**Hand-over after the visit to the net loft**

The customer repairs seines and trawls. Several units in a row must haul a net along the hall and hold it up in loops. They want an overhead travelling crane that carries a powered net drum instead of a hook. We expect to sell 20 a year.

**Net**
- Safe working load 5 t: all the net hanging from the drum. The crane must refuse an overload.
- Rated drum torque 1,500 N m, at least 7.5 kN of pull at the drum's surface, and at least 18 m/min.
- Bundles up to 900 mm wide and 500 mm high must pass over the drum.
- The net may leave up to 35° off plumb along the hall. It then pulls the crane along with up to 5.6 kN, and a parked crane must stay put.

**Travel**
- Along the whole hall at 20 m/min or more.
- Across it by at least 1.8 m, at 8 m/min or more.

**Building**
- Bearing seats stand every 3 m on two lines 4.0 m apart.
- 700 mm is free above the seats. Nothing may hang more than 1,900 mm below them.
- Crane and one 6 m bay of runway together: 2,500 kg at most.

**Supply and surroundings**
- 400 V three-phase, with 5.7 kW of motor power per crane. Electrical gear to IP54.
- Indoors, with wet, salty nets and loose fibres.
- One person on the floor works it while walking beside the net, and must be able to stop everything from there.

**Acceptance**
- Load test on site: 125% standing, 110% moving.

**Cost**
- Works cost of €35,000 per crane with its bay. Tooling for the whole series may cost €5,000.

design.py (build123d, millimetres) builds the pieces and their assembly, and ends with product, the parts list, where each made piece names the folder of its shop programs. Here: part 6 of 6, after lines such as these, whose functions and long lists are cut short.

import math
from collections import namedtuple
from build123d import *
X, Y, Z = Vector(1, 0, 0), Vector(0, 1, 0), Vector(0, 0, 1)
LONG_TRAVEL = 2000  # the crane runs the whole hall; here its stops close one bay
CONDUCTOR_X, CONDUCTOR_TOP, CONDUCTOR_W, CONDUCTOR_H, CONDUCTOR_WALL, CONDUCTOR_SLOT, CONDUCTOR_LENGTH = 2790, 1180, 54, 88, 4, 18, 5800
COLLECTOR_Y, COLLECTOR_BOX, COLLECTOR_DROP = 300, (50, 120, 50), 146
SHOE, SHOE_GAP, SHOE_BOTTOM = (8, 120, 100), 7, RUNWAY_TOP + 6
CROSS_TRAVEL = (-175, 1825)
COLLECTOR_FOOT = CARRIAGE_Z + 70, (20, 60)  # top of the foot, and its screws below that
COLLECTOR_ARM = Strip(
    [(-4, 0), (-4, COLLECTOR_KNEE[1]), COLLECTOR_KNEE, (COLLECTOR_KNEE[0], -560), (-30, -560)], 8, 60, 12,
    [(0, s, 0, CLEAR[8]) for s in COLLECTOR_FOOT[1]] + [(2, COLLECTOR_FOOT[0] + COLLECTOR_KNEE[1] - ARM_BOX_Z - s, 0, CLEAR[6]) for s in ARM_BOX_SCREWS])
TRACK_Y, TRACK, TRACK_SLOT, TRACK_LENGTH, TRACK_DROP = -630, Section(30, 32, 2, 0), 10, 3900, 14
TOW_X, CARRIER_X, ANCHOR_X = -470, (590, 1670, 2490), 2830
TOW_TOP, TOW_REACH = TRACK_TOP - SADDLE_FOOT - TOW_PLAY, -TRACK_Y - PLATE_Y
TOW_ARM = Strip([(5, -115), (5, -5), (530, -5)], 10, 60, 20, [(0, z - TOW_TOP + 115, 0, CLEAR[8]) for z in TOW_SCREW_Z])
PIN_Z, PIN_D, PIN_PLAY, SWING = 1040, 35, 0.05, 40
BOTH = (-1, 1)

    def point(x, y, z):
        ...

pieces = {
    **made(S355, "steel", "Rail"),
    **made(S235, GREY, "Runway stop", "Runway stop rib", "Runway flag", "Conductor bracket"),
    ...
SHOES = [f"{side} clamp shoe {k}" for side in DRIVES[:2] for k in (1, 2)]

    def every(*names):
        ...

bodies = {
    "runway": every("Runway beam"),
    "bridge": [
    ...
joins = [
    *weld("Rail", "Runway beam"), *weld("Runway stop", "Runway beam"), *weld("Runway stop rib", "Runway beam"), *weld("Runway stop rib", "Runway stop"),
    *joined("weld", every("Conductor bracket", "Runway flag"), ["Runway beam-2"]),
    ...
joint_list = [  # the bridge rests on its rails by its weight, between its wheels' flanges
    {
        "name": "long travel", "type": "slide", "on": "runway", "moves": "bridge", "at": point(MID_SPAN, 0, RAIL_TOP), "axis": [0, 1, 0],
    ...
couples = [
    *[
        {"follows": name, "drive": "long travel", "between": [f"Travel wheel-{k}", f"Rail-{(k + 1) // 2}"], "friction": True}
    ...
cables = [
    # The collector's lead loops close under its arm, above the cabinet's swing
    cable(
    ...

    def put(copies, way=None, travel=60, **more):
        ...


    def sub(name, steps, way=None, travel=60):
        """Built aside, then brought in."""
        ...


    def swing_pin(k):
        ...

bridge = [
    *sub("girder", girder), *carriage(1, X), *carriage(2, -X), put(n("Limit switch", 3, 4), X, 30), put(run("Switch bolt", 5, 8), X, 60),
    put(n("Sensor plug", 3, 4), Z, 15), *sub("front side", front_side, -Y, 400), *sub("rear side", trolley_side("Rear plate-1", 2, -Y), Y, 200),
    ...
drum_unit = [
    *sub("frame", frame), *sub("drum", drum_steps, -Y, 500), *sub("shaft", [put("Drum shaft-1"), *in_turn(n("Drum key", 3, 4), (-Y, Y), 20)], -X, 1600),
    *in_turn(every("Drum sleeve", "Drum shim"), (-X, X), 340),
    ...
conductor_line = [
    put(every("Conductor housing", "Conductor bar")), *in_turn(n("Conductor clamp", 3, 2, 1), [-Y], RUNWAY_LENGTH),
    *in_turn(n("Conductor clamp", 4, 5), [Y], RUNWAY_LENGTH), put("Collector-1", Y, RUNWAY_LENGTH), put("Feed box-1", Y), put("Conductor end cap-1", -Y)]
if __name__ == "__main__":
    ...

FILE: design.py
    order = [
        put(every("Runway beam")), put(every("Rail"), Z), put(every("Runway stop"), Z, 80), put(every("Runway stop rib"), Z, 200),
        put(every("Runway flag"), Z), put(every("Conductor bracket"), -Z), *sub("conductor line", conductor_line, -Z, 150),
        put(every("Conductor screw, thread lock"), Z, 30), *sub("bridge", bridge, Z, 600),
        *sub("collector arm", [put("Collector arm-1"), put("Collector terminal box-1", -X), put(every("Collector screw, thread lock"), X, 30)], -X, 100),
        put(every("Collector arm screw, thread lock"), -X, 25), put("Tow pin-2", -Z, 30), put("Tow pin screw, thread lock-2", -Z, 40),
        *sub("drum unit", drum_unit, -Z, 200), *swing_pin(1), *swing_pin(2)]

    SAFE_LOAD, SIDE_PULL, DRUM_TORQUE = 5000, 5600, 1500  # kg; N, the rated line pull at the end of the swing, which the rail clamps hold; N m
    product = {
        "name": "Overhead gantry net winch crane",
        "yearly": 20,
        "pieces": pieces,
        "bodies": bodies,
        "joins": joins,
        "joints": joint_list,
        "stops": [
            *[{"joint": "long travel", "at": k * LONG_TRAVEL, "between": [f"Bridge buffer-{j}", f"Runway stop-{j}"]} for j, k in enumerate(BOTH, 1)],
            *[{"joint": "cross travel", "at": end, "between": [f"Trolley buffer-{j}", f"Trolley stop-{j}"]} for j, end in enumerate(CROSS_TRAVEL, 1)],
            *[{"joint": "swing", "at": k * SWING, "between": ["Top bar-1", "Hanger plate-1"]} for k in BOTH],
            *[{"joint": name, "at": SHOE_GAP, "between": [f"Clamp shoe-{k + 1}", f"Rail-{k // 2 + 1}"]} for k, name in enumerate(SHOES)]],
        "couples": couples,
        "loops": [
            {"between": ["trolley", "tow carrier"], "type": "slot", "at": point(TOW_X, TRACK_Y, TOW_TOP - TOW_ARM.t / 2), "axis": [0, 0, 1], "along": [0, 1, 0]},
            {
                "between": ["bridge", "collector"], "type": "slot", "at": point(CONDUCTOR_X, COLLECTOR_Y, COLLECTOR_FOOT[0] + COLLECTOR_ARM.path[-1][1]),
                "axis": [0, 0, 1], "along": [1, 0, 0]}],
        "drives": [
            {"joint": "long travel", "by": ["Travel stator-1", "Travel rotor-1"], "rated": 2600, "peak": 4600, "speed": 400, "brake": True},
            {"joint": "cross travel", "by": ["Travel stator-3", "Travel rotor-3"], "rated": 2800, "peak": 5000, "speed": 170, "brake": True},
            {"joint": "drum", "by": ["Drum stator-1", "Drum rotor-1"], "rated": DRUM_TORQUE, "peak": 2400, "speed": 114, "brake": True}],
        # The drum hauls by friction, and is no hoist: the net hangs on both sides of it, and the controller stops it at 1.1 times the safe load or the line pull.
        # Its brake holds 8.4 kN m, the whole safe load on one side. The net's weight is put on the axis
        "tools": [{"on": "Drum shaft-1", "at": point(0, 0, 0), "payload_kg": SAFE_LOAD}],
        "carries": [{"on": ["Drum cover-1"], "newtons": 9.81 * SAFE_LOAD}],
        "cables": cables,
        "order": order,
        "show": [
            {"move": {"long travel": -700, "cross travel": 1100}, "seconds": 2}, {"move": {"drum": 360, "swing": 12}, "seconds": 2, "steady": True},
            {"move": {"drum": 720, "swing": 0, "long travel": 600, "cross travel": 300}, "seconds": 2.5}],
        "stands": False,
        "mounted": every("Runway beam"),
        # The mass is an estimate: 1,500 kg of crane and 700 kg for the bay of runway
        "spec": {
            "grams": 2200000, "volts": 400, "watts": 5700, "ip": 54,
            "loads": [{"on": "Drum cover-1", "newtons": SIDE_PULL, "way": [0, 1, 0]}, {"joint": "drum", "newton_metres": DRUM_TORQUE}]},
    }
